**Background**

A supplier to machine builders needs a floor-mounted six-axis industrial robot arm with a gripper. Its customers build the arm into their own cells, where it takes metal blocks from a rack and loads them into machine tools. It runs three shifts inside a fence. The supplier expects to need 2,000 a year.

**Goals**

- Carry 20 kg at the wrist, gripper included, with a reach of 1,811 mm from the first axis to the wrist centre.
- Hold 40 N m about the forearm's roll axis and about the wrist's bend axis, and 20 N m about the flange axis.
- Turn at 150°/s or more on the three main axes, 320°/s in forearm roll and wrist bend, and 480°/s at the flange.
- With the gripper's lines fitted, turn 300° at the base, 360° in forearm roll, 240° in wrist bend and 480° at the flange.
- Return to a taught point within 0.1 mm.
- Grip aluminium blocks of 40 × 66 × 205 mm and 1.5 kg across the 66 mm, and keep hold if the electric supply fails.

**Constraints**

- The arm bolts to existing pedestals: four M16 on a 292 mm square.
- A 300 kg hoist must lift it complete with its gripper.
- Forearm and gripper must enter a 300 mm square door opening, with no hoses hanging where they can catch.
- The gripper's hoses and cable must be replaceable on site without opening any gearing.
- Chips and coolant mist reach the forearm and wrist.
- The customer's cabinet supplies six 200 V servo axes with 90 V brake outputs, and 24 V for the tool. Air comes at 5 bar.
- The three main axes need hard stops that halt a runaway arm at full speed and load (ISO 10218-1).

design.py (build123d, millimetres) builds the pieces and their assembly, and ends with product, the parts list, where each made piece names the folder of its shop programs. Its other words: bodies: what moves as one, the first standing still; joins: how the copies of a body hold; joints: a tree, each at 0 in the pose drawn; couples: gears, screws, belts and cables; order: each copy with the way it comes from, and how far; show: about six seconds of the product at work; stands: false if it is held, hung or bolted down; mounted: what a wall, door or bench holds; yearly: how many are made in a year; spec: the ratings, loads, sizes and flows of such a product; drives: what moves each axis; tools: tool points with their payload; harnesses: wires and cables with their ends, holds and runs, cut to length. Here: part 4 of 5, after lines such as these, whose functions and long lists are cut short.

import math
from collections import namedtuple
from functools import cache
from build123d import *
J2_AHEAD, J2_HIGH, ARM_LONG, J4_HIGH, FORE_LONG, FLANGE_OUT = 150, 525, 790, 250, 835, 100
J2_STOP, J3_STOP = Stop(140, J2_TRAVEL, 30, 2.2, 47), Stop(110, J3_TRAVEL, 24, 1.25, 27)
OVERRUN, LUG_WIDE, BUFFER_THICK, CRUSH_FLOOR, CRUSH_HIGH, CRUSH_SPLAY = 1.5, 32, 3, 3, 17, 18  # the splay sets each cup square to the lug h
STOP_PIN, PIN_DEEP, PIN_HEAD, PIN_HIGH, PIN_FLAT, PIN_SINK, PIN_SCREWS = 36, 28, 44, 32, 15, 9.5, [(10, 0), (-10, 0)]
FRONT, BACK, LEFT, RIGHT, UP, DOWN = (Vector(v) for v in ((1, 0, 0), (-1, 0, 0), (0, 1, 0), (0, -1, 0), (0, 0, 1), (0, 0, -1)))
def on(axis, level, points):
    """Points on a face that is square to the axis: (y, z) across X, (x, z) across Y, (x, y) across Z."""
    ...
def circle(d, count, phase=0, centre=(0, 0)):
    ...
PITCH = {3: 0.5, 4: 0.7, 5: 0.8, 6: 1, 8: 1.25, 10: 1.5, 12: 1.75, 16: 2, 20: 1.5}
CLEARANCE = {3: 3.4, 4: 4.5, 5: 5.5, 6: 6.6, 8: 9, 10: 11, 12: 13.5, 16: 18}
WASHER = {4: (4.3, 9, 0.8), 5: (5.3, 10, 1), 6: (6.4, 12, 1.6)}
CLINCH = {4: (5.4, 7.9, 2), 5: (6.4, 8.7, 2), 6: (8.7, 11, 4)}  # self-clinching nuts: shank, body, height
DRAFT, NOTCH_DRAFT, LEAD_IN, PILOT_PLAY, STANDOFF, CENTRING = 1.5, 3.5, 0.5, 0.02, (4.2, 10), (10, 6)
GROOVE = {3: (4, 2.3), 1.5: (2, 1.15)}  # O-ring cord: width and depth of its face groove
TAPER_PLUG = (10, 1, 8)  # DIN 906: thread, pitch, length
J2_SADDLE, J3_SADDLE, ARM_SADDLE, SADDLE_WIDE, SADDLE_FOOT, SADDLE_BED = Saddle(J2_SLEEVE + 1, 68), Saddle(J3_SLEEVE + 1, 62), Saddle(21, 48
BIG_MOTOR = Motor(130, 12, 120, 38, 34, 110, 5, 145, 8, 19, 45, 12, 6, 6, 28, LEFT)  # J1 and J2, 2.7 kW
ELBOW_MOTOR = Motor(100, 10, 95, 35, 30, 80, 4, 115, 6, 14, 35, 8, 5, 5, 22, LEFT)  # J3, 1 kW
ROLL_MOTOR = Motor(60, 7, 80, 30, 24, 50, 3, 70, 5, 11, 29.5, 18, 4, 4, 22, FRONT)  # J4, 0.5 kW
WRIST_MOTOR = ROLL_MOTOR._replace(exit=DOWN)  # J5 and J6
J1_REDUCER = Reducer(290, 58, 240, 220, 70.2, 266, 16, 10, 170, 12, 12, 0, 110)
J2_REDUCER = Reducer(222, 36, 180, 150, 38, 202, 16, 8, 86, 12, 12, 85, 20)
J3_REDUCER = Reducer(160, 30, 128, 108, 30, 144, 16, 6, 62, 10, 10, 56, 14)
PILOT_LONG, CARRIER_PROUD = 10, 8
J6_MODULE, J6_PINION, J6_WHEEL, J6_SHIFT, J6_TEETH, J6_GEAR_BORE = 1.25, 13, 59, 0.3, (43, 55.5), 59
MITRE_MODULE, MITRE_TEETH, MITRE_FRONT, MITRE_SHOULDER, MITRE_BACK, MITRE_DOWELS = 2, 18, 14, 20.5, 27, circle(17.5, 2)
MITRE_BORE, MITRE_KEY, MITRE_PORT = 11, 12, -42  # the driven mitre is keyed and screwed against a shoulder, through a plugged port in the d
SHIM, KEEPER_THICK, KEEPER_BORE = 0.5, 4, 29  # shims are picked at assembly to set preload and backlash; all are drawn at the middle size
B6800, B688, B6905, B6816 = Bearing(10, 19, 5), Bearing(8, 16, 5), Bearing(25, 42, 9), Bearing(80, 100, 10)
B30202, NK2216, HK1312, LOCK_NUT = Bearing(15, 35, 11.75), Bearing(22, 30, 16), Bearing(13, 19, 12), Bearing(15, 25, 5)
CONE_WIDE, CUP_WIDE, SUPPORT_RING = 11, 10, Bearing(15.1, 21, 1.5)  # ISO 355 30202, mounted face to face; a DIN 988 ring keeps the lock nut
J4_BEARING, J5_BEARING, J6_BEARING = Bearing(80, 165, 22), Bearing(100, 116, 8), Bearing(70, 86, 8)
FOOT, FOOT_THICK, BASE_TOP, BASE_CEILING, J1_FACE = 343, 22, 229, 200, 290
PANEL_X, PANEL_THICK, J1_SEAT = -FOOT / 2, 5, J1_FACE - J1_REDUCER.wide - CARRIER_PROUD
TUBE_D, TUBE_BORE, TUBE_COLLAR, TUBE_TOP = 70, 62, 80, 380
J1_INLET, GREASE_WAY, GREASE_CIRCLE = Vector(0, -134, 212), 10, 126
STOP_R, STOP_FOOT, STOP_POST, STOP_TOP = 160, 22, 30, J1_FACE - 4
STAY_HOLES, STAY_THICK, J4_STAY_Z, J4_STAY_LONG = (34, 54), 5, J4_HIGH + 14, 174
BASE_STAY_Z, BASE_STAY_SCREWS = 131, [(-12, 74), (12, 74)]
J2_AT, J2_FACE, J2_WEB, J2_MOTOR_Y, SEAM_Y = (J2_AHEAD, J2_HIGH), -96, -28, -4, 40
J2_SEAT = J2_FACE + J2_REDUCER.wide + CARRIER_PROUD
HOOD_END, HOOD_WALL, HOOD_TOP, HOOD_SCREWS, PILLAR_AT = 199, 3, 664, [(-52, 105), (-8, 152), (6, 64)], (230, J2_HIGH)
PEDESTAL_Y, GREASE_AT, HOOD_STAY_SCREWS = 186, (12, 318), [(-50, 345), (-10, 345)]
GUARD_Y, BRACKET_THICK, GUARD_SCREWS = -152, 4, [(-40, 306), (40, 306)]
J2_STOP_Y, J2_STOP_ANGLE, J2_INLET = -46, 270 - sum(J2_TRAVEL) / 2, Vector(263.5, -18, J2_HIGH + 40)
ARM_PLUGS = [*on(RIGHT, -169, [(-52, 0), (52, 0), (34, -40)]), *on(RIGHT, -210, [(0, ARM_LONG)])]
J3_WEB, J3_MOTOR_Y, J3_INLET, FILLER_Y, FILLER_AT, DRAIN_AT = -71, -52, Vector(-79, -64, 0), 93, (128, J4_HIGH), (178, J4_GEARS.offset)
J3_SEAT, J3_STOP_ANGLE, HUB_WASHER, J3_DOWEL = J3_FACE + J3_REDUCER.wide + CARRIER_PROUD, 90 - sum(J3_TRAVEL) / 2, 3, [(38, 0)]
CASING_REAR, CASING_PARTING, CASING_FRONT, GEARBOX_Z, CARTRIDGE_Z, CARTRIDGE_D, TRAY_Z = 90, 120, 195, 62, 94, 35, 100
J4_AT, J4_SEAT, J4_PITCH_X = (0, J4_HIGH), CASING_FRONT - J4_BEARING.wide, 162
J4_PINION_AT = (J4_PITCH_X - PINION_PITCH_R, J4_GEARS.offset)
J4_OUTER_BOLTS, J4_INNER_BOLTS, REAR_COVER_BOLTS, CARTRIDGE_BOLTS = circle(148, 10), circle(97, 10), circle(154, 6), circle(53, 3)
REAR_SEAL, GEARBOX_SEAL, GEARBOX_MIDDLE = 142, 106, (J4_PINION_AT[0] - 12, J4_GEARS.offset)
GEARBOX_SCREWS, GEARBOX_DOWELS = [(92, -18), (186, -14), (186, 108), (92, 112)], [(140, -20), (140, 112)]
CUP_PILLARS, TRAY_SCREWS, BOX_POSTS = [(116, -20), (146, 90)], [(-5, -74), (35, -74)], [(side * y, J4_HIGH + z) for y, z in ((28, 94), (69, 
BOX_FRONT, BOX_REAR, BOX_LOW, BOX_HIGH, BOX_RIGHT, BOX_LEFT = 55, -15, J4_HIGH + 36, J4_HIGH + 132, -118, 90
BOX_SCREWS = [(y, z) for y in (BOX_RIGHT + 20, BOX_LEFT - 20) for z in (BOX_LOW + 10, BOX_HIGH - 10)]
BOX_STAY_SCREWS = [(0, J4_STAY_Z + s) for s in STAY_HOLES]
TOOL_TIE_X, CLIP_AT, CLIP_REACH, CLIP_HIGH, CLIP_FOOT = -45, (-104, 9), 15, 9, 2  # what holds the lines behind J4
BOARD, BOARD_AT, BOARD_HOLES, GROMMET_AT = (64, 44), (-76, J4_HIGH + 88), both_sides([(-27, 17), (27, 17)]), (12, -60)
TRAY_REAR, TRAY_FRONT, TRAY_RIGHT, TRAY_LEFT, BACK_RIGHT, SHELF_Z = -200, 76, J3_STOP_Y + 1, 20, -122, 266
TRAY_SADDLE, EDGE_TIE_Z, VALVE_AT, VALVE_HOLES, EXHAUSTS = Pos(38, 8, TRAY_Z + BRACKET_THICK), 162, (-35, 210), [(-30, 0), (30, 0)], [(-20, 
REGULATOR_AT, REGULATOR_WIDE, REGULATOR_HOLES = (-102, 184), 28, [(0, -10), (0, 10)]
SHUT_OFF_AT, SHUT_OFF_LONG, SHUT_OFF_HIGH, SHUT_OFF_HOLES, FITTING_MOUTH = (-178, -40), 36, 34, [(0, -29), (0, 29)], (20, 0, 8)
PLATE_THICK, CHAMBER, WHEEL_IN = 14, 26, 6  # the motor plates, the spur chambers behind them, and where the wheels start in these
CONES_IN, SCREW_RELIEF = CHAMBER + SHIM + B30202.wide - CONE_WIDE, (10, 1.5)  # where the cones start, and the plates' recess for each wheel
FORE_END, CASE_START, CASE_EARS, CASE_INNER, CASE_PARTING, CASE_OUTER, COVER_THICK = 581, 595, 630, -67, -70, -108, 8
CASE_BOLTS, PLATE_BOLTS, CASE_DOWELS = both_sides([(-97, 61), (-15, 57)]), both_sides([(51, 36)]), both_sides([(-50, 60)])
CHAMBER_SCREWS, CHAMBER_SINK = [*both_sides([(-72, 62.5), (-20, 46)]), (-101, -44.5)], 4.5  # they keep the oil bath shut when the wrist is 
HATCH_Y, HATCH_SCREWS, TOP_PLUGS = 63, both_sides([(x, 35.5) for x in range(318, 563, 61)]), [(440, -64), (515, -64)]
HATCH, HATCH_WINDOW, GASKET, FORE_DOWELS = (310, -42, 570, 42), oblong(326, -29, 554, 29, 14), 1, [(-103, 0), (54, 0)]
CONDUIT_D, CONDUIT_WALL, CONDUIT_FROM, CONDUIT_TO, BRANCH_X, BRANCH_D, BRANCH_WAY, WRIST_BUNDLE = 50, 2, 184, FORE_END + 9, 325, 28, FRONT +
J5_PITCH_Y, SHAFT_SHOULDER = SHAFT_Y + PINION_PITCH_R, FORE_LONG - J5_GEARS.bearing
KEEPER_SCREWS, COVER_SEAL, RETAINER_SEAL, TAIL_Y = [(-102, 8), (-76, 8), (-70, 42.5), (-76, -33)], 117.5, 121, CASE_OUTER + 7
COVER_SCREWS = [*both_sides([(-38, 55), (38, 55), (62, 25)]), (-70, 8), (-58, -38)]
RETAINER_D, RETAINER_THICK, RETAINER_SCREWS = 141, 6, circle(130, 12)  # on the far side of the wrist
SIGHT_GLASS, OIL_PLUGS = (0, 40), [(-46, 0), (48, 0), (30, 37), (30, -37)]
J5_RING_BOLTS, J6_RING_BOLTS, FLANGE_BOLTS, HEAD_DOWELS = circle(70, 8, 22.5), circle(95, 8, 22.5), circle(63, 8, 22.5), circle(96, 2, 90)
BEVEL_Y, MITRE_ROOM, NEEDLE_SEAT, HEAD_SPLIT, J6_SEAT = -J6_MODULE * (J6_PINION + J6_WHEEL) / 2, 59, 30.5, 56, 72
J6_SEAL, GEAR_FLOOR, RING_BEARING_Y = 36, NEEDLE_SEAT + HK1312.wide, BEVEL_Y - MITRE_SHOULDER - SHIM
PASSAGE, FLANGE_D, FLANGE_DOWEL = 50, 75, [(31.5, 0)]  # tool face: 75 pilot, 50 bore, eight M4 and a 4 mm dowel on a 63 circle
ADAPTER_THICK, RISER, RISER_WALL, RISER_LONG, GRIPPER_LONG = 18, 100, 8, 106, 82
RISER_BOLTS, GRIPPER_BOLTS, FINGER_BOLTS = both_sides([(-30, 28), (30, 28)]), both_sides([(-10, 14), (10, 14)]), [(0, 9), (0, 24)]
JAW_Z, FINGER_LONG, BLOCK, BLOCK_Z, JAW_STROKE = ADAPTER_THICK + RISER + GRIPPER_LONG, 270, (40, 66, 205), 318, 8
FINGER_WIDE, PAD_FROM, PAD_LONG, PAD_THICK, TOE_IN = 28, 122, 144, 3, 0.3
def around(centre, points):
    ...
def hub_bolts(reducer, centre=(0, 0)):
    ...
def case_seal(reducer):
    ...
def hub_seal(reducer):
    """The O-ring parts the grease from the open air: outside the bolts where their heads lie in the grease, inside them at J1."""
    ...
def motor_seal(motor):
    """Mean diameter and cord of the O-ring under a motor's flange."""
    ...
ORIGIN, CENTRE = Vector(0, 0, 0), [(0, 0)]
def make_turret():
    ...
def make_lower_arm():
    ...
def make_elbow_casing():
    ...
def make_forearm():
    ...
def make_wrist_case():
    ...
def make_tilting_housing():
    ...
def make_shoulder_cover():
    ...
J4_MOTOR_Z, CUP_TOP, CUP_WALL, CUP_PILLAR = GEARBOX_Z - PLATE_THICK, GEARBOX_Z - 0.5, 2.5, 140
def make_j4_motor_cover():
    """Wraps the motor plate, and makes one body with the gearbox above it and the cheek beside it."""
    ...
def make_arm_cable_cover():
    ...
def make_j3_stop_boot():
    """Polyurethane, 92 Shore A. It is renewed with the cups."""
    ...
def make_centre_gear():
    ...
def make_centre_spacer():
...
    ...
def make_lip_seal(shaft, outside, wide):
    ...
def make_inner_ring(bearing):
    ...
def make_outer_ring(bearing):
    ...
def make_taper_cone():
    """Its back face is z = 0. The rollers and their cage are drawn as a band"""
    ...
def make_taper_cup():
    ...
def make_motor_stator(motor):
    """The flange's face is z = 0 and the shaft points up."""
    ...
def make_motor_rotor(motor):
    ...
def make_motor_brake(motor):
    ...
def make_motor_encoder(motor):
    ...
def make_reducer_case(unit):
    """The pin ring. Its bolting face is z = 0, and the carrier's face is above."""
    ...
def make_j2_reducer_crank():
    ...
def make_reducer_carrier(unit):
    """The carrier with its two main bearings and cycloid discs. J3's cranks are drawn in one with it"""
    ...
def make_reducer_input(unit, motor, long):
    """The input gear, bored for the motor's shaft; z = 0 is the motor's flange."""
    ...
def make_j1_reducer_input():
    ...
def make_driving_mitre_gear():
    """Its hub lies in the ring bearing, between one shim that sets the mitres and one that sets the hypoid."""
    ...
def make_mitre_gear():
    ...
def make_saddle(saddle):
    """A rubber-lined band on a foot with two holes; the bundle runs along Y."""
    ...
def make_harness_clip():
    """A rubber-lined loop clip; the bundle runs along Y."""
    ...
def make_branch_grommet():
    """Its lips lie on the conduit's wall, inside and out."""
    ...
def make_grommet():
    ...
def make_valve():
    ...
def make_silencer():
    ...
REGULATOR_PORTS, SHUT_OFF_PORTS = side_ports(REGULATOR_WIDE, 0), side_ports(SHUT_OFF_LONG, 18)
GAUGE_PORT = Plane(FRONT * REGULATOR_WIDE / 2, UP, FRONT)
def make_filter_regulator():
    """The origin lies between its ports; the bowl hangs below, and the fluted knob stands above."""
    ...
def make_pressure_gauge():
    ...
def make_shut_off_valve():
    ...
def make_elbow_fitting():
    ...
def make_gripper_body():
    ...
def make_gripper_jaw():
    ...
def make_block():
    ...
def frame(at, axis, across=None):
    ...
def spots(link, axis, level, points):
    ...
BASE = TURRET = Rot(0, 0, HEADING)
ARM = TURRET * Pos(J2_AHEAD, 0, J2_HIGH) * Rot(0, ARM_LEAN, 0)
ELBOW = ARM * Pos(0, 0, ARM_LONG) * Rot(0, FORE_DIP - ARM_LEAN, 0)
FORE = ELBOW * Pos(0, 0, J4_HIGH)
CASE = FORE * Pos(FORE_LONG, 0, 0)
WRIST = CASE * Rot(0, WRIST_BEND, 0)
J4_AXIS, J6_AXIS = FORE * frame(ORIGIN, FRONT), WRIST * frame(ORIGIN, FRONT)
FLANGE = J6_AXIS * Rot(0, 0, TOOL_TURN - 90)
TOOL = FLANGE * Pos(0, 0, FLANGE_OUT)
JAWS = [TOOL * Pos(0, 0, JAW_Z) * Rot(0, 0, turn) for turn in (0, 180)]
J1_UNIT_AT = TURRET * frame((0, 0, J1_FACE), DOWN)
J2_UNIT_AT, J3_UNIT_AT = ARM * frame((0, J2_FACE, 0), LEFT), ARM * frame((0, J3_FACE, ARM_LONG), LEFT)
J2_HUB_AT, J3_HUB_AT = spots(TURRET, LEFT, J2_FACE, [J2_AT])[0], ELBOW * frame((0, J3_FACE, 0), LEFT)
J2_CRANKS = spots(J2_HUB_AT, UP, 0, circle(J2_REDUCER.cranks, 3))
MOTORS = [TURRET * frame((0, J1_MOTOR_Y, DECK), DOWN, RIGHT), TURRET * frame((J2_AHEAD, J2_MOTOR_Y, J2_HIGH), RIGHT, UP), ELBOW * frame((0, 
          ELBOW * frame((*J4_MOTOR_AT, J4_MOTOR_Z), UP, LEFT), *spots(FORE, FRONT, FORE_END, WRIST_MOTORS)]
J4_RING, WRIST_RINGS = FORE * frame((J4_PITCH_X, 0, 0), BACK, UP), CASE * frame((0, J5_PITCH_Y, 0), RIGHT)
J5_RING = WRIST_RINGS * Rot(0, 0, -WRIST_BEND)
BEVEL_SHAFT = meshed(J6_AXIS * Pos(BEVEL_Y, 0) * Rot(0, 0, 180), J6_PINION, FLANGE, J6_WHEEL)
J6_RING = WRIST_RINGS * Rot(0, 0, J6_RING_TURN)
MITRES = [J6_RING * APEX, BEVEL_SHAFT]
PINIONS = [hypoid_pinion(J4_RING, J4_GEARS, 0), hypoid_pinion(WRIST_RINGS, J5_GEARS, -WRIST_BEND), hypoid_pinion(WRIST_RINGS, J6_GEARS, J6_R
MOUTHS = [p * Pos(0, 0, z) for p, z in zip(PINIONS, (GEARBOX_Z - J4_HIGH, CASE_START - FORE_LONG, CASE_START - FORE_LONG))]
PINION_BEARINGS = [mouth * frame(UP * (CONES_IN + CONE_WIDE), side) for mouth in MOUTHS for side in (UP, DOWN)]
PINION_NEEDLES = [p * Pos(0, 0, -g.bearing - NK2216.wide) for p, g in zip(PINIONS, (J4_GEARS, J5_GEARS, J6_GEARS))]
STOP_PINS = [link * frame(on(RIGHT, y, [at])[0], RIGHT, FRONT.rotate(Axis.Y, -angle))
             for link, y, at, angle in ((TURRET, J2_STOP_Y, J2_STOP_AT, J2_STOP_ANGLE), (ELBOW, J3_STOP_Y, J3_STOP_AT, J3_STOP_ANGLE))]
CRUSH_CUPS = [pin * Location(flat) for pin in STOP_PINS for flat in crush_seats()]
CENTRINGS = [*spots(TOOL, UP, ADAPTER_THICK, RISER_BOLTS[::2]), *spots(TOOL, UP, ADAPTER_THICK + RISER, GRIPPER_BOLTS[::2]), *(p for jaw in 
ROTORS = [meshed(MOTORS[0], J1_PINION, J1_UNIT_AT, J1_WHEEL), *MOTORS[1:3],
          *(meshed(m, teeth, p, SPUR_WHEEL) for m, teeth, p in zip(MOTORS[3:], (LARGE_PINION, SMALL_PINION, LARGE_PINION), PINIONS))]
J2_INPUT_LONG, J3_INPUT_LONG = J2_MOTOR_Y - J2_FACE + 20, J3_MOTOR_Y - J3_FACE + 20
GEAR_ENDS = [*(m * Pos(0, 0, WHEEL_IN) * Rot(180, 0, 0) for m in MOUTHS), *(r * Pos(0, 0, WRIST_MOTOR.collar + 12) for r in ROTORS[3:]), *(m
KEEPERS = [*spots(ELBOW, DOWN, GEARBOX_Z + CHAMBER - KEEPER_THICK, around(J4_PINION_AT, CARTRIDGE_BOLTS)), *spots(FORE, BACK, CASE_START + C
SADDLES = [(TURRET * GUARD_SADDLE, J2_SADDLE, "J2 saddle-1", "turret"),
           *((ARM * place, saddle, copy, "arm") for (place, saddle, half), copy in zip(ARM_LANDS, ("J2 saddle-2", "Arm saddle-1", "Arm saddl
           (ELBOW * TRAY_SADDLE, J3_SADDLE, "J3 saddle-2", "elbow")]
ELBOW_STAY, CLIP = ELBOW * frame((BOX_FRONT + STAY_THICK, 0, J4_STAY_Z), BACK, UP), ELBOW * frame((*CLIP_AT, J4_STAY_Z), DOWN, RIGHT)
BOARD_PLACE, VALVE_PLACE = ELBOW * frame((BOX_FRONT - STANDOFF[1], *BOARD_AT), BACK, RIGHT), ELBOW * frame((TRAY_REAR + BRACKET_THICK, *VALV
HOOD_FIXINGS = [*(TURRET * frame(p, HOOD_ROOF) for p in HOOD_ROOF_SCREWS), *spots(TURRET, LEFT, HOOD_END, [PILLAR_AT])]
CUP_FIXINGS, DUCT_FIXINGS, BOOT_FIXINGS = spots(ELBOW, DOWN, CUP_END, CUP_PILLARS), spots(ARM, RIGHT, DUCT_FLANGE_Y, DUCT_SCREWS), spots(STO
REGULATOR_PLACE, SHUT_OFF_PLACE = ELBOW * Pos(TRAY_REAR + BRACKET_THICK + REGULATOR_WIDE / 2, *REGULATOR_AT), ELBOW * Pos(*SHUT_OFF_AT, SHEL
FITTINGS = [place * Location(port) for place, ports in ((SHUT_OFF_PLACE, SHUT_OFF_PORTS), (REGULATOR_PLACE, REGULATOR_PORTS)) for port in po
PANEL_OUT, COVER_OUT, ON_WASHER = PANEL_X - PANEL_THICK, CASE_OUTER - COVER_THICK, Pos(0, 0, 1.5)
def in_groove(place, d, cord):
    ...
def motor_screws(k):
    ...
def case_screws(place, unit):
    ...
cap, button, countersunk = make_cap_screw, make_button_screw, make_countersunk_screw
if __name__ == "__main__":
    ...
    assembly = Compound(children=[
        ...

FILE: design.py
        ELBOW_STAY * make_elbow_cable_stay(),  # Elbow cable stay-1
        *[p * cap(5, 10) for p in spots(BASE, FRONT, PANEL_X + STAY_THICK, BASE_STAY_SCREWS) + spots(ELBOW_STAY, DOWN, 0, [(s, 0) for s in STAY_HOLES])],  # Stay screw
        CLIP * make_harness_clip(),  # Harness clip-1
        CLIP * Pos(CLIP_REACH, 0, CLIP_FOOT) * button(5, 8),  # Clip screw-1

        J1_UNIT_AT * make_reducer_case(J1_REDUCER),  # J1 reducer case-1
        J1_UNIT_AT * make_reducer_carrier(J1_REDUCER),  # J1 reducer carrier-1
        TURRET * make_j1_reducer_input(),  # J1 reducer input-1
        TURRET * Pos(0, 0, 312) * make_centre_gear(),  # Centre gear-1
        *[p * cap(5, 20) for p in spots(TURRET, UP, 322, circle(96, 6))],  # Centre gear screw
        TURRET * Pos(0, 0, 322) * make_centre_spacer(),  # Centre spacer-1
        TURRET * Pos(0, 0, 333) * make_inner_ring(B6816),  # Centre bearing inner-1
        TURRET * Pos(0, 0, 333) * make_outer_ring(B6816),  # Centre bearing outer-1
        TURRET * frame((0, 0, 356), DOWN) * make_lip_seal(TUBE_D, 92, 12),  # J1 lip seal-1
        in_groove(J1_UNIT_AT * Pos(0, 0, -PILOT_LONG), case_seal(J1_REDUCER), 3),  # J1 case O-ring-1
        *[p * cap(10, 65) for p in case_screws(J1_UNIT_AT, J1_REDUCER)],  # J1 case screw
        TURRET * make_turret(),  # Turret-1
        TURRET * frame((STOP_R, 0, J1_FACE), DOWN) * cap(16, 25),  # J1 stop dog-1
        *[p * make_plug(10) for p in [*spots(TURRET, LEFT, PEDESTAL_Y, [GREASE_AT]), *spots(ELBOW, LEFT, FILLER_Y, [FILLER_AT]), WRIST * frame((MITRE_PORT, BEVEL_Y, 0), BACK)]],  # Grease plug
        *[p * make_flush_plug() for p in [*(ARM * frame(q, RIGHT) for q in ARM_PLUGS), ELBOW * frame(J3_INLET, BACK), TURRET * frame(J2_INLET, FRONT), BASE * frame(J1_INLET, RIGHT)]],  # Flush plug
        *[p * make_motor_stator(BIG_MOTOR) for p in MOTORS[:2]],  # Main motor stator
        *[p * make_motor_rotor(BIG_MOTOR) for p in ROTORS[:2]],  # Main motor rotor
        *[p * make_motor_brake(BIG_MOTOR) for p in MOTORS[:2]],  # Main motor brake
        *[p * make_motor_encoder(BIG_MOTOR) for p in MOTORS[:2]],  # Main motor encoder
        *[in_groove(p * Rot(180, 0, 0), *motor_seal(BIG_MOTOR)) for p in MOTORS[:2]],  # Main motor O-ring
        *[p * cap(8, 25) for p in motor_screws(0) + motor_screws(1)],  # Main motor screw
        ROTORS[0] * make_j1_pinion(),  # J1 pinion-1
        ROTORS[0] * Pos(0, 0, BIG_MOTOR.length + 0.5) * make_washer(6),  # J1 pinion washer-1
        ROTORS[0] * Pos(0, 0, BIG_MOTOR.length + 0.5) * ON_WASHER * cap(6, 16),  # J1 pinion screw-1
        TURRET * make_cable_guard(),  # Cable guard-1
        *[p * cap(6, 12) for p in spots(TURRET, RIGHT, GUARD_Y - BRACKET_THICK, GUARD_SCREWS) + spots(TURRET, LEFT, PEDESTAL_Y + BRACKET_THICK, HOOD_STAY_SCREWS)],  # Bracket screw
        TURRET * make_cover_stay(),  # Cover stay-1
        *[p * frame(DOWN * (HOOD_WALL + BRACKET_THICK), DOWN) * make_clinch_nut(6) for p in HOOD_FIXINGS[:-1]],  # M6 clinch nut
        *[p * make_spacer(6, HOOD_END - HOOD_WALL - J2_MOTOR_Y, 10) for p in spots(TURRET, LEFT, J2_MOTOR_Y, [PILLAR_AT])],  # Cover pillar
        TURRET * make_shoulder_cover(),  # Shoulder cover-1
        *[p * make_plain_washer(6) for p in HOOD_FIXINGS],  # Shoulder cover washer
        *[p * Pos(0, 0, WASHER[6][2]) * button(6, 16) for p in HOOD_FIXINGS],  # Shoulder cover screw
        *[p * make_stop_pin() for p in STOP_PINS],  # Stop pin
        *[p * make_j2_crush_cup() for p in CRUSH_CUPS[:2]],  # J2 crush cup
        *[p * make_j3_crush_cup() for p in CRUSH_CUPS[2:]],  # J3 crush cup
        *[p * Pos(0, 0, CRUSH_FLOOR) * button(6, 10) for p in CRUSH_CUPS],  # Crush cup screw
        *[p * Pos(0, 0, J2_STOP.long) * make_buffer(J2_STOP) for p in CRUSH_CUPS[:2]],  # J2 stop buffer
        STOP_PINS[1] * make_j3_stop_boot(),  # J3 stop boot-1
        *[p * make_plain_washer(4) for p in BOOT_FIXINGS],  # Boot washer
        *[p * Pos(0, 0, WASHER[4][2]) * button(4, 8) for p in BOOT_FIXINGS],  # Boot screw
        *[p * cap(6, 60) for pin in STOP_PINS for p in spots(pin, UP, PIN_HIGH - PIN_SINK, PIN_SCREWS)],  # Stop pin screw

        J2_UNIT_AT * make_reducer_case(J2_REDUCER),  # J2 reducer case-1
        J2_HUB_AT * make_reducer_carrier(J2_REDUCER),  # J2 reducer carrier-1
        *[p * make_j2_reducer_crank() for p in J2_CRANKS],  # J2 reducer crank
        ROTORS[1] * make_reducer_input(J2_REDUCER, BIG_MOTOR, J2_INPUT_LONG),  # J2 input gear-1
        ROTORS[1] * Pos(0, 0, J2_INPUT_LONG) * cap(6, 80),  # J2 input screw-1
        in_groove(J2_UNIT_AT * Pos(0, 0, -PILOT_LONG), case_seal(J2_REDUCER), 3),  # J2 case O-ring-1
        *[in_groove(p, hub_seal(J2_REDUCER), 3) for p in spots(TURRET, RIGHT, J2_SEAT, [J2_AT])],  # J2 hub O-ring
        *[p * cap(8, 40) for p in case_screws(J2_UNIT_AT, J2_REDUCER)],  # J2 case screw
        *[p * cap(12, 40) for p in spots(TURRET, LEFT, J2_WEB, hub_bolts(J2_REDUCER, J2_AT))],  # J2 hub screw
        ARM * make_lower_arm(),  # Lower arm-1
        *[p * make_saddle(saddle) for p, saddle, *rest in SADDLES[:2]],  # J2 saddle
        *[p * make_saddle(saddle) for p, saddle, *rest in SADDLES[2:4]],  # Arm saddle
        *[p * make_saddle(saddle) for p, saddle, *rest in SADDLES[4:]],  # J3 saddle
        *[p * button(5, 10) for at, saddle, *rest in SADDLES for p in spots(at, UP, SADDLE_FOOT, circle(saddle.holes, 2))],  # Saddle screw
        ARM * make_arm_cable_cover(),  # Arm cable cover-1
        *[p * make_plain_washer(4) for p in DUCT_FIXINGS],  # Arm cover washer
        *[p * Pos(0, 0, WASHER[4][2]) * button(4, 16) for p in DUCT_FIXINGS],  # Arm cover screw

        J3_UNIT_AT * make_reducer_case(J3_REDUCER),  # J3 reducer case-1
        J3_HUB_AT * make_reducer_carrier(J3_REDUCER),  # J3 reducer carrier-1
        ROTORS[2] * make_reducer_input(J3_REDUCER, ELBOW_MOTOR, J3_INPUT_LONG),  # J3 input gear-1
        ROTORS[2] * Pos(0, 0, J3_INPUT_LONG) * cap(5, 70),  # J3 input screw-1
        in_groove(J3_UNIT_AT * Pos(0, 0, -PILOT_LONG), case_seal(J3_REDUCER), 3),  # J3 case O-ring-1
        *[in_groove(p, hub_seal(J3_REDUCER), 3) for p in spots(ELBOW, RIGHT, J3_SEAT, CENTRE)],  # J3 hub O-ring
        *[p * cap(6, 35) for p in case_screws(J3_UNIT_AT, J3_REDUCER)],  # J3 case screw
        ELBOW * frame((0, J3_WEB, 0), LEFT) * make_j3_hub_washer(),  # J3 hub washer-1
        *[p * cap(10, 35) for p in spots(ELBOW, LEFT, J3_WEB + HUB_WASHER, hub_bolts(J3_REDUCER))],  # J3 hub screw
        *[p * make_diamond_pin() for p in spots(ELBOW, RIGHT, J3_SEAT + 12, J3_DOWEL)],  # Diamond pin
        *[p * make_pin(8, 20) for p in spots(FORE, FRONT, FORE_END - 13, FORE_DOWELS)],  # Link dowel
        ELBOW * make_elbow_casing(),  # Elbow casing-1
        MOTORS[2] * make_motor_stator(ELBOW_MOTOR),  # J3 motor stator-1
        ROTORS[2] * make_motor_rotor(ELBOW_MOTOR),  # J3 motor rotor-1
        MOTORS[2] * make_motor_brake(ELBOW_MOTOR),  # J3 motor brake-1
        MOTORS[2] * make_motor_encoder(ELBOW_MOTOR),  # J3 motor encoder-1
        in_groove(MOTORS[2] * Rot(180, 0, 0), *motor_seal(ELBOW_MOTOR)),  # J3 motor O-ring-1
        *[p * cap(6, 20) for p in motor_screws(2)],  # J3 motor screw

        J4_AXIS * Pos(0, 0, J4_SEAT) * make_inner_ring(J4_BEARING),  # J4 bearing inner-1
        J4_AXIS * Pos(0, 0, J4_SEAT) * make_outer_ring(J4_BEARING),  # J4 bearing outer-1
        J4_RING * make_j4_ring_gear(),  # J4 ring gear-1
        J4_AXIS * Pos(0, 0, J4_SEAT - SHIM) * make_j4_ring_shim(),  # J4 ring shim-1
        J4_AXIS * make_j4_tube(),  # J4 tube-1
        J4_AXIS * Pos(0, 0, CASING_FRONT) * make_j4_seal_ring(),  # J4 seal ring-1
        FORE * frame((CASING_FRONT + 10, 0, 0), BACK) * make_lip_seal(110, 130, 8),  # J4 front lip seal-1
        *[p * cap(5, 40) for p in spots(FORE, FRONT, CASING_FRONT + 7, J4_OUTER_BOLTS)],  # J4 bearing screw
        *[p * cap(5, 40) for p in spots(FORE, BACK, J4_SEAT - 4, J4_INNER_BOLTS)],  # Forearm screw
        FORE * frame((CASING_REAR, 0, 0), BACK) * make_j4_rear_cover(),  # J4 rear cover-1
        in_groove(FORE * frame((CASING_REAR, 0, 0), BACK), REAR_SEAL, 1.5),  # J4 rear O-ring-1
        J4_AXIS * Pos(0, 0, CASING_REAR - 4) * make_lip_seal(65, 85, 10),  # J4 rear lip seal-1
        *[p * cap(5, 16) for p in spots(FORE, BACK, CASING_REAR - 6, REAR_COVER_BOLTS)],  # Rear cover screw
        ELBOW * Pos(J4_PINION_AT) * make_pinion_cartridge(),  # Pinion cartridge-1
        PINIONS[0] * make_j4_pinion_shaft(),  # J4 pinion shaft-1
        PINIONS[1] * make_j5_pinion_shaft(),  # J5 pinion shaft-1
        PINIONS[2] * make_j6_pinion_shaft(),  # J6 pinion shaft-1
        *[p * make_taper_cone() for p in PINION_BEARINGS],  # Pinion bearing inner
        *[p * make_taper_cup() for p in PINION_BEARINGS],  # Pinion bearing outer
        *[p * make_sleeve(NK2216.bore + 0.04, *NK2216[1:]) for p in PINION_NEEDLES],  # Pinion needle bearing
        *[p * Pos(0, 0, CONES_IN - SUPPORT_RING.wide) * make_sleeve(*SUPPORT_RING) for p in MOUTHS],  # Support ring
        *[p * Pos(0, 0, CONES_IN - SUPPORT_RING.wide - LOCK_NUT.wide) * make_sleeve(*LOCK_NUT) for p in MOUTHS],  # Pinion lock nut
        *[p * Pos(0, 0, CHAMBER) * make_sleeve(30.1, B30202.outside - 0.1, SHIM) for p in MOUTHS],  # Shim ring
        ELBOW * Pos(*J4_PINION_AT, GEARBOX_Z + CHAMBER - KEEPER_THICK) * make_j4_bearing_keeper(),  # J4 bearing keeper-1
        J4_AXIS * Pos(0, 0, CASE_START + CHAMBER - KEEPER_THICK) * make_wrist_bearing_keeper(),  # Wrist bearing keeper-1
        *[p * button(5, 20) for p in KEEPERS[:3]],  # Cartridge screw
        *[p * button(5, 12) for p in KEEPERS[3:]],  # Keeper screw
        *[p * Pos(0, 0, WHEEL_IN + 0.5) * make_key() for p in MOUTHS],  # Key
        *[p * Pos(0, 0, WHEEL_IN) * make_spur_wheel() for p in MOUTHS],  # Spur wheel
        *[p * Pos(0, 0, WRIST_MOTOR.collar) * make_large_motor_pinion() for p in ROTORS[3::2]],  # Large motor pinion
        ROTORS[4] * Pos(0, 0, WRIST_MOTOR.collar) * make_small_motor_pinion(),  # Small motor pinion-1
        *[p * make_washer(4) for p in GEAR_ENDS],  # Gear washer
        *[p * ON_WASHER * cap(4, 10) for p in GEAR_ENDS],  # Gear screw
        ELBOW * make_j4_motor_plate(),  # J4 motor plate-1
        in_groove(ELBOW * frame((*GEARBOX_MIDDLE, GEARBOX_Z), DOWN), GEARBOX_SEAL, 1.5),  # J4 plate O-ring-1
        *[p * cap(6, 20) for p in spots(ELBOW, DOWN, J4_MOTOR_Z + 6.5, GEARBOX_SCREWS)],  # J4 plate screw
        *[p * make_pin(5, 16) for p in spots(ELBOW, UP, GEARBOX_Z - 8, GEARBOX_DOWELS) + spots(FORE, FRONT, CASE_START - 8, CASE_DOWELS)],  # Plate dowel
        MOTORS[3] * make_motor_stator(ROLL_MOTOR),  # J4 motor stator-1
        ROTORS[3] * make_motor_rotor(ROLL_MOTOR),  # J4 motor rotor-1
        MOTORS[3] * make_motor_brake(ROLL_MOTOR),  # J4 motor brake-1
        MOTORS[3] * make_motor_encoder(ROLL_MOTOR),  # J4 motor encoder-1
        *[in_groove(p * Rot(180, 0, 0), *motor_seal(WRIST_MOTOR)) for p in MOTORS[3:]],  # Small motor O-ring
        *[p * cap(5, 16) for k in (3, 4, 5) for p in motor_screws(k)],  # Small motor screw
        ELBOW * make_j4_motor_cover(),  # J4 motor cover-1
        *[p * make_spacer(5, CUP_PILLAR, 8) for p in spots(ELBOW, DOWN, J4_MOTOR_Z, CUP_PILLARS)],  # J4 cover pillar
        *[p * make_plain_washer(5) for p in CUP_FIXINGS],  # J4 cover washer
        *[p * Pos(0, 0, WASHER[5][2]) * button(5, 10) for p in CUP_FIXINGS],  # J4 cover screw

        FORE * make_forearm(),  # Forearm-1
        J4_AXIS * Pos(0, 0, CASING_FRONT + 1) * make_sleeve(109.92, 110.5, 11.4),  # J4 wear sleeve-1
        *[p * button(5, 6) for p in spots(FORE, UP, 69, TOP_PLUGS)],  # Blanking screw
        FORE * make_forearm_hatch(),  # Forearm hatch-1
        *[p * button(4, 10) for p in spots(FORE, LEFT, HATCH_Y + GASKET + 2, HATCH_SCREWS)],  # Hatch screw
        FORE * make_wrist_motor_plate(),  # Wrist motor plate-1
        J4_AXIS * Pos(0, 0, CASE_START - GROOVE[1.5][1] / 2) * make_chamber_o_ring(),  # Chamber O-ring-1
        *[p * cap(4, 20) for p in spots(FORE, BACK, FORE_END + CHAMBER_SINK, CHAMBER_SCREWS)],  # Chamber screw
        *[p * cap(5, 25) for p in spots(FORE, FRONT, CASE_START, PLATE_BOLTS)],  # Wrist plate screw
        FORE * make_conduit(),  # Conduit-1
        FORE * Pos(BRANCH_X, 0, 0) * make_branch_grommet(),  # Branch grommet-1
        FORE * frame((CASING_FRONT + 2, 0, 0), BACK) * make_lip_seal(CONDUIT_D - 1.2, 62, 7),  # Conduit lip seal-1
        FORE * frame((0, HATCH_Y, 0), LEFT) * make_hatch_gasket(),  # Hatch gasket-1
        *[p * make_motor_stator(WRIST_MOTOR) for p in MOTORS[4:]],  # Wrist motor stator
        *[p * make_motor_rotor(WRIST_MOTOR) for p in ROTORS[4:]],  # Wrist motor rotor
        *[p * make_motor_brake(WRIST_MOTOR) for p in MOTORS[4:]],  # Wrist motor brake
        *[p * make_motor_encoder(WRIST_MOTOR) for p in MOTORS[4:]],  # Wrist motor encoder
        FORE * make_wrist_case(),  # Wrist case-1
        *[p * cap(5, 60) for p in spots(FORE, FRONT, CASE_EARS, CASE_BOLTS)],  # Wrist case screw
        CASE * make_wrist_cover(),  # Wrist cover-1
        *[in_groove(p, COVER_SEAL, 1.5) for p in spots(CASE, RIGHT, CASE_OUTER, CENTRE)],  # Wrist cover O-ring
        *[p * cap(5, 12) for p in spots(CASE, RIGHT, COVER_OUT + 4, COVER_SCREWS)],  # Wrist cover screw
        *[p * make_plug(8) for p in spots(CASE, RIGHT, COVER_OUT, OIL_PLUGS) + spots(ELBOW, DOWN, J4_MOTOR_Z, [DRAIN_AT])],  # Oil plug
        *[p * make_plug(20) for p in spots(CASE, RIGHT, COVER_OUT, [SIGHT_GLASS])],  # Oil sight glass

        *[p * make_inner_ring(J5_BEARING) for p in spots(CASE, RIGHT, CASE_INNER, CENTRE)],  # J5 bearing inner
        *[p * make_outer_ring(J5_BEARING) for p in spots(CASE, RIGHT, CASE_INNER, CENTRE)],  # J5 bearing outer
        CASE * frame((0, CASE_INNER, 0), LEFT) * make_j5_retainer(),  # J5 retainer-1

        in_groove(CASE * frame((0, CASE_INNER, 0), LEFT), RETAINER_SEAL, 1.5),  # J5 retainer O-ring-1
        *[p * countersunk(4, 12) for p in spots(CASE, LEFT, CASE_INNER + RETAINER_THICK, RETAINER_SCREWS)],  # Retainer screw
        *[p * make_lip_seal(105, 115, 4) for p in spots(CASE, RIGHT, CASE_INNER + RETAINER_THICK, CENTRE)],  # J5 lip seal
        J5_RING * make_j5_ring_gear(),  # J5 ring gear-1
        WRIST * frame((0, CASE_INNER, 0), RIGHT) * make_j5_hub_shim(),  # J5 hub shim-1
        WRIST * frame((0, CASE_INNER - J5_BEARING.wide, 0), RIGHT) * make_sleeve(J5_BEARING.bore + 0.1, 105, SHIM),  # J5 bearing shim-1
        WRIST * frame((0, CASE_INNER + 0.5, 0), LEFT) * make_sleeve(104.92, 105.5, 6.5),  # J5 wear sleeve-1
        *[p * countersunk(5, 20) for p in spots(WRIST, RIGHT, CASE_INNER - J5_BEARING.wide, J5_RING_BOLTS)],  # J5 ring screw
        WRIST * make_tilting_housing(),  # Tilting housing-1
        J6_RING * make_j6_ring_gear(),  # J6 ring gear-1
        MITRES[0] * make_driving_mitre_gear(),  # Driving mitre gear-1
        *[p * make_pin(3, 10) for p in spots(MITRES[0], UP, MITRE_SHOULDER + 2 * SHIM + B6905.wide - 5.5, MITRE_DOWELS)],  # Mitre dowel
        *[CASE * frame((0, y, 0), RIGHT) * make_sleeve(B6905.bore + 0.1, 29.9, SHIM) for y in (RING_BEARING_Y + SHIM, RING_BEARING_Y - B6905.wide)],  # Mitre shim
        MITRES[1] * make_mitre_gear(),  # Mitre gear-1
        MITRES[1] * Pos(0, 0, MITRE_FRONT - 0.7) * make_key(MITRE_KEY),  # Mitre key-1
        BEVEL_SHAFT * Pos(0, 0, HEAD_SPLIT + 1 - SHIM) * make_sleeve(B688.bore + 0.1, 10.5, SHIM),  # Nose shim-1
        BEVEL_SHAFT * make_bevel_shaft(),  # Bevel shaft-1
        BEVEL_SHAFT * Pos(0, 0, NEEDLE_SEAT) * make_sleeve(HK1312.bore + 0.04, *HK1312[1:]),  # Needle bearing-1
        *[p * make_inner_ring(B6905) for p in spots(CASE, RIGHT, RING_BEARING_Y, CENTRE)],  # Ring bearing inner
        *[p * make_outer_ring(B6905) for p in spots(CASE, RIGHT, RING_BEARING_Y, CENTRE)],  # Ring bearing outer
        J6_RING * Pos(0, 0, J5_PITCH_Y - TAIL_Y) * make_inner_ring(B6800),  # Tail bearing inner-1
        J6_RING * Pos(0, 0, J5_PITCH_Y - TAIL_Y) * make_outer_ring(B6800),  # Tail bearing outer-1
        CASE * frame((0, TAIL_Y - B6800.wide, 0), RIGHT) * make_sleeve(16, B6800.outside - 0.2, 1),  # Tail wave spring-1
        BEVEL_SHAFT * Pos(0, 0, HEAD_SPLIT + 1) * make_inner_ring(B688),  # Nose bearing inner-1
        BEVEL_SHAFT * Pos(0, 0, HEAD_SPLIT + 1) * make_outer_ring(B688),  # Nose bearing outer-1
        J6_AXIS * make_wear_ring(),  # Wear ring-1
        J6_AXIS * Pos(0, 0, J6_SEAL) * make_lip_seal(55, 63, 5),  # J6 rear lip seal-1
        J6_AXIS * make_flange_housing(),  # Flange housing-1
        *[p * make_pin(4, 12) for p in spots(J6_AXIS, UP, HEAD_SPLIT - 6, HEAD_DOWELS) + spots(TOOL, UP, -6, FLANGE_DOWEL)],  # Wrist dowel
        J6_AXIS * Pos(0, 0, J6_SEAT) * make_inner_ring(J6_BEARING),  # J6 bearing inner-1
        J6_AXIS * Pos(0, 0, J6_SEAT) * make_outer_ring(J6_BEARING),  # J6 bearing outer-1
        J6_AXIS * make_j6_bearing_ring(),  # J6 bearing ring-1
        J6_AXIS * frame((0, 0, 97), DOWN) * make_lip_seal(FLANGE_D, 85, 7),  # J6 front lip seal-1
        *[p * cap(4, 45) for p in spots(J6_AXIS, UP, 92, J6_RING_BOLTS)],  # J6 ring screw
        FLANGE * make_tool_flange(),  # Tool flange-1
        FLANGE * make_flange_nut(),  # Flange nut-1
        FLANGE * make_j6_gear(),  # J6 gear-1
        FLANGE * Pos((J6_GEAR_BORE - WRIST_MOTOR.shaft) / 2, 0, J6_TEETH[0]) * make_key(),  # Key-4

        TOOL * make_tool_adapter(),  # Tool adapter-1
        *[p * cap(4, 20) for p in spots(TOOL, UP, ADAPTER_THICK - 5, FLANGE_BOLTS)],  # Adapter screw
        TOOL * Pos(0, 0, ADAPTER_THICK + RISER / 2) * make_gripper_riser(),  # Gripper riser-1
        *[p * cap(6, 20) for p in spots(TOOL, UP, ADAPTER_THICK + RISER_WALL, RISER_BOLTS) + spots(TOOL, DOWN, ADAPTER_THICK + RISER - RISER_WALL, GRIPPER_BOLTS)],  # Riser screw
        *[p * Pos(0, 0, -CENTRING[1] / 2) * make_sleeve(CLEARANCE[6], *CENTRING) for p in CENTRINGS],  # Centring sleeve
        JAWS[0] * make_gripper_body(),  # Gripper body-1
        *[p * make_gripper_jaw() for p in JAWS],  # Gripper jaw
        *[p * Pos(0, BLOCK[1] / 2) * make_finger() for p in JAWS],  # Finger
        *[p * Pos(0, BLOCK[1] / 2 + PAD_THICK, PAD_FROM) * Rot(TOE_IN, 0, 0) * frame(ORIGIN, RIGHT, UP) * make_finger_pad() for p in JAWS],  # Finger pad
        *[p * cap(6, 25) for jaw in JAWS for p in spots(jaw, LEFT, BLOCK[1] / 2 + 13, FINGER_BOLTS)],  # Finger screw
        TOOL * Pos(0, 0, BLOCK_Z) * make_block(),  # Block-1

        ELBOW * make_equipment_bracket(),  # Equipment bracket-1
        *[p * cap(8, 16) for p in spots(ELBOW, UP, TRAY_Z + BRACKET_THICK, TRAY_SCREWS)],  # Equipment screw
        VALVE_PLACE * make_valve(),  # Solenoid valve-1
        *[p * cap(4, 25) for p in spots(VALVE_PLACE, UP, 20, VALVE_HOLES)],  # Valve screw
        *[p * make_silencer() for p in spots(VALVE_PLACE, RIGHT, -38, EXHAUSTS)],  # Silencer
        REGULATOR_PLACE * make_filter_regulator(),  # Filter regulator-1
        REGULATOR_PLACE * Location(GAUGE_PORT) * make_pressure_gauge(),  # Pressure gauge-1
        *[p * cap(4, 10) for p in spots(ELBOW, BACK, TRAY_REAR, around(REGULATOR_AT, REGULATOR_HOLES))],  # Regulator screw
        SHUT_OFF_PLACE * make_shut_off_valve(),  # Shut-off valve-1
        *[p * cap(4, 8) for p in spots(SHUT_OFF_PLACE, UP, 4, SHUT_OFF_HOLES)],  # Shut-off screw
        *[p * make_elbow_fitting() for p in FITTINGS],  # Elbow fitting
        *[p * make_spacer(5, CASING_REAR - BOX_FRONT, 9) for p in spots(ELBOW, BACK, CASING_REAR, BOX_POSTS)],  # Box spacer
        ELBOW * make_valve_box(),  # Valve box-1
        *[p * cap(5, 10) for p in spots(ELBOW, BACK, BOX_FRONT - 2, BOX_POSTS)],  # Box screw
        *[p * make_clinch_nut(4) for p in spots(ELBOW, FRONT, BOX_REAR + 2, BOX_SCREWS)],  # M4 clinch nut
        *[p * make_clinch_nut(5) for p in spots(ELBOW, BACK, BOX_FRONT - 2, BOX_STAY_SCREWS)],  # M5 clinch nut
        *[p * make_grommet() for p in spots(ELBOW, UP, BOX_LOW, [GROMMET_AT])],  # Grommet
        *[p * make_sleeve(3, *STANDOFF) for p in spots(BOARD_PLACE, UP, -STANDOFF[1], BOARD_HOLES)],  # Board standoff
        BOARD_PLACE * make_valve_board(),  # Valve board-1
        *[p * cap(3, 6) for p in spots(BOARD_PLACE, UP, 1.6, BOARD_HOLES)],  # Board screw
        ELBOW * make_valve_box_lid(),  # Valve box lid-1
        *[p * button(4, 10) for p in spots(ELBOW, BACK, BOX_REAR - 1.5, BOX_SCREWS)],  # Lid screw
    ])


# ================================================================ parts list
YELLOW, DARK, GREY = "#f2d01e paint", "#26272a paint", "#c9c6bb paint"
# The foundry delivers the A356 castings in temper T6. After hardening a gear shop grinds the spur teeth and laps the hypoids in pairs; the teeth are cut to their finished size
IRON, CAST_ALU, ALU, SOFT_ALU, GEAR_STEEL, C45 = "cast iron", "aluminium A356", "aluminium 6061-T6", "aluminium 6063-T6", "case-hardening steel 16MnCr5", "steel C45"
SHEET, MILD_STEEL, PLATE_STEEL, TOUGH_STEEL = "steel DC01", "mild steel S235", "structural steel S355", "alloy steel 42CrMo4"


def made(material, finish, *names):
    return {name: {"folder": name.lower().replace(" ", "_"), "material": material, "finish": finish} for name in names}


def threads(points, axis, m, depth, male=False, pitch=None):
    return [{"male": male, "d": m, "pitch": pitch or PITCH[m], "from": list(p), "to": list(p - axis * depth)} for p in points]


def unit(name, grams, material="steel", finish="steel", **more):
    return {"bought": name, "grams": grams, "material": material, "finish": finish, **more}


def standard(name, *pieces):
    return {piece: {"bought": name, "finish": "blackened steel"} for piece in pieces}


def motor_parts(piece, name, motor, grams):
    name = f"AC servo motor {name} 200 V with 90 V holding brake and absolute encoder"
    return {f"{piece} stator": unit(name, grams[0], finish="black paint"), f"{piece} brake": unit(name, grams[2], finish="black paint"),
            f"{piece} rotor": unit(name, grams[1], threads=threads(on(UP, motor.length, CENTRE), UP, motor.end_screw, 3 * motor.end_screw)),
            f"{piece} encoder": unit(name, grams[3], "PBT-GF30", "#c0281e plastic")}


def reducer_parts(joint, feed, name, reducer, grams, **feed_threads):
    holes = threads(on(UP, reducer.wide + CARRIER_PROUD, hub_bolts(reducer)), UP, reducer.hub_screw, 20)
    return {f"{joint} reducer case": unit(name, grams[0], finish="blackened steel"), f"{joint} reducer carrier": unit(name, grams[1], threads=holes), feed: unit(name, grams[2], **feed_threads)}


def bearing_parts(piece, name, bearing, grams):
    return {f"{piece} {ring}": unit("{} {}x{}x{}".format(name, *bearing), grams / 2) for ring in ("inner", "outer")}


def o_ring(d, cord):
    return {"bought": f"ORING {d - cord:g}x{cord}", "material": "rubber NBR"}


def lip_seal(size, grams):
    return unit(f"rotary shaft lip seal {size} NBR", grams, "rubber NBR", "black rubber")


def spacer(m, length, stud, grams):
    return unit(f"hexagon spacer M{m} x {length} male-female", grams, finish="zinc steel", threads=threads([ORIGIN], UP, m, stud, True) + threads([UP * length], UP, m, 2 * m))


def port_threads(ports):
    return [thread for port in ports for thread in threads([port.origin], port.z_dir, 5, 6)]


PIECES = {
    **made(IRON, DARK, "Base"), **made(IRON, YELLOW, "Turret"),
    **made(CAST_ALU, YELLOW, "Lower arm", "Elbow casing", "Forearm", "Wrist case", "Tilting housing"),
    **made("ABS", "#f2d01e plastic", "Shoulder cover", "J4 motor cover", "Arm cable cover"), **made("TPU", "#f2d01e plastic", "J3 stop boot"),
    **made(ALU, YELLOW, "J4 seal ring", "J4 rear cover", "J4 motor plate", "Wrist motor plate", "Wrist cover", "Flange housing"), **made(C45, YELLOW, "J5 retainer"),
    **made(GEAR_STEEL, "steel", "Centre gear", "J1 pinion", "Spur wheel", "Small motor pinion", "Large motor pinion", "J4 pinion shaft", "J5 pinion shaft", "J6 pinion shaft",
           "J4 ring gear", "J5 ring gear", "J6 ring gear", "Bevel shaft", "J6 gear", "Tool flange"),
    **made(C45, "blackened steel", "Cable tube", "Centre spacer", "J4 tube", "Pinion cartridge", "Flange nut", "J6 bearing ring"), **made(TOUGH_STEEL, "blackened steel", "Stop pin", "J3 hub washer"),
    **made(SOFT_ALU, "aluminium", "Conduit", "J2 crush cup", "J3 crush cup"), **made("foam", "black rubber", "Hatch gasket"), **made("rubber NBR", "black rubber", "Finger pad"),
    **made(PLATE_STEEL, "blackened steel", "J1 stop", "J4 bearing keeper", "Wrist bearing keeper"), **made(SHEET, "steel", "J4 ring shim", "J5 hub shim"),
    **made("PTFE", "white plastic", "Wear ring"), **made("FR4", "green plastic", "Valve board"),
    **made(ALU, "black anodised aluminium", "Tool adapter"), **made(SOFT_ALU, "grey anodised aluminium", "Gripper riser"), **made(ALU, "dark grey anodised aluminium", "Finger"),
    **made(SHEET, YELLOW, "Forearm hatch"), **made(SHEET, GREY, "Valve box", "Valve box lid"),
    **made(MILD_STEEL, YELLOW, "Cable guard"), **made(MILD_STEEL, GREY, "Equipment bracket"),
    **made(MILD_STEEL, "zinc steel", "Connector plate", "J1 cable stay", "Elbow cable stay", "Cover stay"),
    **motor_parts("Main motor", "2.7 kW 11 N m", BIG_MOTOR, (6500, 2900, 2200, 400)), **motor_parts("J3 motor", "1 kW 4 N m", ELBOW_MOTOR, (2800, 1300, 1000, 200)),
    **motor_parts("J4 motor", "0.5 kW 1.3 N m, side sockets,", ROLL_MOTOR, (950, 380, 400, 70)), **motor_parts("Wrist motor", "0.5 kW 1.3 N m", WRIST_MOTOR, (950, 380, 400, 70)),
    **reducer_parts("J1", "J1 reducer input", "hollow two-stage cycloidal reducer 1:28 1200 N m with main bearings", J1_REDUCER, (12500, 14000, 1700),
                    threads=threads(on(UP, 312, circle(96, 6)), UP, 5, 12)),
    **reducer_parts("J2", "J2 input gear", "two-stage cycloidal reducer 1:121 1225 N m with main bearings", J2_REDUCER, (6500, 6130, 400)),
    **reducer_parts("J3", "J3 input gear", "two-stage cycloidal reducer 1:121 412 N m with main bearings", J3_REDUCER, (2900, 3200, 200)),
    **bearing_parts("Centre bearing", "ball bearing 6816", B6816, 150), **bearing_parts("Pinion bearing", "taper roller bearing 30202", B30202, 54),
    **bearing_parts("Ring bearing", "ball bearing 6905", B6905, 42), "Needle bearing": unit("drawn-cup needle bearing HK1312 13x19x12", 10),
    "Pinion needle bearing": unit("needle roller bearing NK 22/16 22x30x16", 30), "Tail wave spring": unit("wave spring 16x18.8 for bearing preload, 1.8 free, 40 N at 1 high", 0.3, "spring steel"),
    "Pinion lock nut": unit("lock nut KM2 M15x1", 10, threads=threads([UP * LOCK_NUT.wide], UP, LOCK_NUT.bore, LOCK_NUT.wide, pitch=1)),
    **bearing_parts("Tail bearing", "ball bearing 6800", B6800, 6), **bearing_parts("Nose bearing", "ball bearing 688", B688, 4),
    **bearing_parts("J4 bearing", "crossed roller bearing RU124", J4_BEARING, 2600), **bearing_parts("J5 bearing", "crossed roller bearing RA10008", J5_BEARING, 120),
    **bearing_parts("J6 bearing", "crossed roller bearing RA7008", J6_BEARING, 100),
    **{f"J{k} {side} O-ring": o_ring(size(reducer), 3) for k, reducer in enumerate((J1_REDUCER, J2_REDUCER, J3_REDUCER), 1) for side, size in (("case", case_seal), ("hub", hub_seal))},
    "Main motor O-ring": o_ring(*motor_seal(BIG_MOTOR)), "J3 motor O-ring": o_ring(*motor_seal(ELBOW_MOTOR)), "Small motor O-ring": o_ring(*motor_seal(WRIST_MOTOR)),
    **{f"{place} O-ring": o_ring(d, 1.5) for place, d in (("Wrist cover", COVER_SEAL), ("J5 retainer", RETAINER_SEAL), ("J4 rear", REAR_SEAL), ("J4 plate", GEARBOX_SEAL))},
    "Chamber O-ring": unit("O-ring NBR 70, bore 98, cord 1.5", 0.7, "rubber NBR", "black rubber"),
    "J4 wear sleeve": unit("stainless wear sleeve for a 110 shaft, 11.4 wide", 9), "J5 wear sleeve": unit("stainless wear sleeve for a 105 shaft, trimmed to 6.5", 5),
    "Support ring": unit("support ring DIN 988 15x21x1.5", 2),
    "Shim ring": unit("shim ring 30x35x0.5", 1), "Mitre shim": unit("shim ring 25x30x0.5", 1), "Nose shim": unit("shim ring 8x10.5x0.5", 0.2), "J5 bearing shim": unit("shim ring 100x105x0.5", 3),
    "J1 lip seal": lip_seal("70x92x12", 45), "J4 front lip seal": lip_seal("110x130x8", 45), "J4 rear lip seal": lip_seal("65x85x10", 35), "J5 lip seal": lip_seal("105x115x4", 12),
    "J6 rear lip seal": lip_seal("55x63x5", 7), "J6 front lip seal": lip_seal("75x85x7", 14), "Conduit lip seal": lip_seal("50x62x7", 14),
    **standard("ISO4762 M3x6", "Board screw"), **standard("ISO4762 M4x8", "Socket screw", "Shut-off screw"), **standard("ISO4762 M4x10", "Gear screw", "Regulator screw"),
    **standard("ISO4762 M4x20", "Adapter screw", "Chamber screw"), **standard("ISO4762 M4x25", "Valve screw"), **standard("ISO4762 M4x45", "J6 ring screw"),
    **standard("ISO4762 M5x6", "Earth screw"), **standard("ISO4762 M5x10", "Stay screw", "Box screw"), **standard("ISO4762 M5x12", "Panel screw", "Wrist cover screw"),
    **standard("ISO4762 M5x16", "Rear cover screw", "Small motor screw"), **standard("ISO4762 M5x20", "Centre gear screw"),
    **standard("ISO4762 M5x25", "Wrist plate screw"), **standard("ISO4762 M5x40", "J4 bearing screw", "Forearm screw"), **standard("ISO4762 M5x60", "Wrist case screw"),
    **standard("ISO4762 M5x70", "J3 input screw"), **standard("ISO4762 M6x12", "Bracket screw"), **standard("ISO4762 M6x16", "J1 pinion screw"),
    **standard("ISO4762 M6x20", "J3 motor screw", "J4 plate screw", "Riser screw"), **standard("ISO4762 M6x25", "Finger screw"), **standard("ISO4762 M6x35", "J3 case screw"),
    **standard("ISO4762 M6x50", "Base clamp screw"), **standard("ISO4762 M6x55", "Turret clamp screw"), **standard("ISO7380 M5x8", "Clip screw"),
    **standard("ISO4762 M6x80", "J2 input screw"), **standard("ISO4762 M8x16", "Equipment screw"),
    **standard("ISO4762 M8x25", "Main motor screw"), **standard("ISO4762 M8x40", "J2 case screw"), **standard("ISO4762 M6x60", "Stop pin screw"),
    **standard("ISO4762 M10x35", "J3 hub screw"), **standard("ISO4762 M10x65", "J1 case screw"), **standard("ISO4762 M12x40", "J1 hub screw", "J2 hub screw", "Stop screw"),
    "J1 stop dog": unit("cap screw ISO 4762 M16x25, class 12.9", 83, finish="blackened steel", threads=threads([ORIGIN], UP, 16, 25, True)),
    **standard("ISO7380 M4x10", "Hatch screw", "Lid screw"), **standard("ISO7380 M5x6", "Blanking screw"),
    **standard("ISO7380 M6x16", "Shoulder cover screw"), **standard("ISO10642 M4x12", "Retainer screw"), **standard("ISO10642 M5x20", "J5 ring screw"),
    **standard("ISO7380 M5x12", "Keeper screw"), **standard("ISO7380 M5x20", "Cartridge screw"), **standard("ISO7380 M6x10", "Crush cup screw"),
    **standard("ISO7380 M5x10", "Saddle screw", "J4 cover screw"), **standard("ISO7380 M4x16", "Arm cover screw"), **standard("ISO7380 M4x8", "Boot screw"),
    **standard("ISO2338 3x10", "Mitre dowel"), **standard("ISO2338 8x20", "Link dowel"),
    **standard("ISO2338 5x16", "Plate dowel"), **standard("ISO2338 4x12", "Wrist dowel"), "Union nut": {"bought": "ISO4035 M12x1"},
    "Shoulder cover washer": {"bought": "ISO7089 M6"}, "J4 cover washer": {"bought": "ISO7089 M5"}, "Arm cover washer": {"bought": "ISO7089 M4"}, "Boot washer": {"bought": "ISO7089 M4"},
    "Diamond pin": unit("hardened diamond locating pin 8 x 20, ground, shank p6, head g6", 7), "Earth lock washer": unit("serrated lock washer DIN 6798 A 5.3", 0.4),
    **{f"M{m} clinch nut": {"bought": f"CLINCH M{m}"} for m in CLINCH}, "Board standoff": {"bought": "STANDOFF M3x10"},
    "Driving mitre gear": unit("case-hardened ground mitre gear, module 2, 18 teeth, 10 bore, 25 hub", 68), "Mitre gear": unit("case-hardened ground mitre gear, module 2, 18 teeth, 11 bore with keyway, 20 hub", 45),
    "Centring sleeve": unit("centring sleeve 10x6.6x6", 2), "Key": unit("parallel key DIN 6885 A 4x4x10", 1), "Mitre key": unit("parallel key DIN 6885 A 4x4x12", 1.4),
    "Gear washer": unit("large washer 4.4x16x1.5", 2), "J1 pinion washer": unit("large washer 6.4x24x1.5", 5),
    "Grease plug": unit("screw plug M10 with bonded seal", 8, finish="blackened steel", threads=threads([ORIGIN], UP, 10, 8, True)),
    "Flush plug": unit("taper plug DIN 906 M10x1", 3, finish="blackened steel", threads=threads([ORIGIN], UP, TAPER_PLUG[0], TAPER_PLUG[2], True, TAPER_PLUG[1])),
    "Oil plug": unit("screw plug M8 with bonded seal", 5, finish="blackened steel", threads=threads([ORIGIN], UP, 8, 8, True)),
    "Oil sight glass": unit("oil sight glass M20x1.5", 10, "aluminium", "#4a3f1c plastic", threads=threads([ORIGIN], UP, 20, 8, True)),
    "J2 stop buffer": unit(f"push-in polyurethane buffer {J2_STOP.cup} x {BUFFER_THICK}, 92 Shore A", 4, "TPU", "black plastic"),
    "Cover pillar": spacer(6, HOOD_END - HOOD_WALL - J2_MOTOR_Y, 10, 135), "Box spacer": spacer(5, CASING_REAR - BOX_FRONT, 9, 17), "J4 cover pillar": spacer(5, CUP_PILLAR, 8, 68),
    **{f"{place} saddle": unit(f"rubber-lined two-hole saddle clip, {saddle.bore} x {SADDLE_WIDE}", grams, finish="zinc steel")
       for place, saddle, grams in (("J2", J2_SADDLE, 50), ("Arm", ARM_SADDLE, 32), ("J3", J3_SADDLE, 44))},
    "J1 clamp half": unit("elastomer clamp body half DIN 3015 size 4, 26.9 mm", 22, "TPE", "black rubber"), "J1 clamp plate": unit("cover plate DIN 3015 size 4", 39, finish="zinc steel"),
    "Harness clip": unit("rubber-lined cable clip DIN 3016, 13 x 12", 8, finish="zinc steel"),
    "Power socket": unit("heavy-duty modular bulkhead socket size 24B, twelve 40 A and twenty-four 16 A crimp contacts, 400 V", 380, "zinc", "grey paint"),
    "Base socket": unit("heavy-duty bulkhead socket size 10B with 42-pole crimp insert", 190, "zinc", "grey paint"),
    "Battery box": unit("panel battery box with four 1.5 V D cells and a 0.5 A fuse", 650, "ABS", "black plastic"),
    "Air union": unit("bulkhead push-in union 6 mm, M12x1", 25, "brass", "nickel", threads=threads([ORIGIN], UP, 12, 16, True, 1)),
    "Grommet": unit("rubber grommet 20 mm for a 25 mm hole", 3, "rubber", "black rubber"),
    "Branch grommet": unit("slit 45 degree sealing grommet for a 28 mm hole", 7, "rubber NBR", "black rubber"),
    "Solenoid valve": unit("5/2 double solenoid valve on sub-base with exhaust silencers 24 V 2 W", 480, "aluminium", "#303234 paint"),
    "Filter regulator": unit("miniature air filter regulator, 0.5 to 7 bar, M5 ports", 93, "aluminium", "#a9aaa6 paint",
                             threads=threads(on(BACK, -REGULATOR_WIDE / 2, REGULATOR_HOLES), BACK, 4, 8) + port_threads([*REGULATOR_PORTS, GAUGE_PORT])),
    "Pressure gauge": unit("pressure gauge 27 mm, 0 to 10 bar, M5 back connection", 20, finish="black paint", threads=threads([ORIGIN], UP, 5, 4, True)),
    "Shut-off valve": unit("3/2 manual shut-off valve with detented knob, 10 bar, M5 ports", 70, "aluminium", "#28344e paint", threads=port_threads(SHUT_OFF_PORTS)),
    "Elbow fitting": unit("swivel push-in elbow fitting 6 mm, M5", 6, "brass", "nickel", threads=threads([ORIGIN], UP, 5, 4, True)),
    "Gripper body": unit("pneumatic parallel gripper cylinder, 50 bore, long guides, rack and pinion, closing spring of 100 N a jaw, with two position sensors", 1150, "aluminium", "aluminium",
                         threads=threads(on(DOWN, -GRIPPER_LONG, GRIPPER_BOLTS), DOWN, 6, 14)),
    "Gripper jaw": unit("pneumatic parallel gripper cylinder, 50 bore, long guides, rack and pinion, closing spring of 100 N a jaw, with two position sensors", 140, threads=threads(on(LEFT, BLOCK[1] / 2, FINGER_BOLTS), LEFT, 6, 14)),
    "Block": unit("aluminium blank 40 x 66 x 205, the workpiece", 1460, "aluminium", "aluminium", prop=True),
}
PIECES["J2 reducer crank"] = unit(PIECES["J2 reducer case"]["bought"], 290)
PIECES["Silencer"] = unit(PIECES["Solenoid valve"]["bought"], 4, "HDPE", "white plastic")
PIECES["J4 bearing screw"]["finish"] = YELLOW
PIECES["Tool flange"]["threads"] = threads([UP * 70], UP, 68, 5, True, 1)
for joint, chamber in (("J4", J4_HIGH - GEARBOX_Z), ("J5", FORE_LONG - CASE_START), ("J6", FORE_LONG - CASE_START)):
    PIECES[f"{joint} pinion shaft"]["threads"] = threads([UP * (CONES_IN - 0.5 - chamber)], UP, LOCK_NUT.bore, CONES_IN - WHEEL_IN - 12.5, True, 1)
PIECES["Flange nut"]["threads"] = threads([UP * J6_SEAT], UP, 68, 6.5, False, 1)

# ================================================================ order of assembly; each step also says which body carries its copies
BODIES, JOINS = {"base": []}, [["Conduit-1", "Wrist motor plate-1", "glue"], *([f"Finger pad-{k}", f"Finger-{k}", "glue"] for k in (1, 2))]


def many(name, last, first=1):
    return [f"{name}-{k}" for k in range(first, last + 1)]


def point(link, at=ORIGIN):
    return list((link * Pos(Vector(at))).position)


def way(link, axis=UP):
    return list(Vector(point(link, Vector(axis).normalized())) - link.position)


def put(link, side, travel, into=None, **carried):
    """Copies, by body, that come from one side of a link; into: the copy that they are pressed into."""
    step = []
    for body, copies in carried.items():
        copies = [copies] if isinstance(copies, str) else copies
        BODIES.setdefault(body, []).extend(copies)
        step += copies
    JOINS.extend([copy, into, "press"] for copy in step if into)
    return {"put": step, "from": way(link, side), "travel": travel}


def first(**carried):
    return {"put": put(BASE, UP, 0, **carried)["put"]}
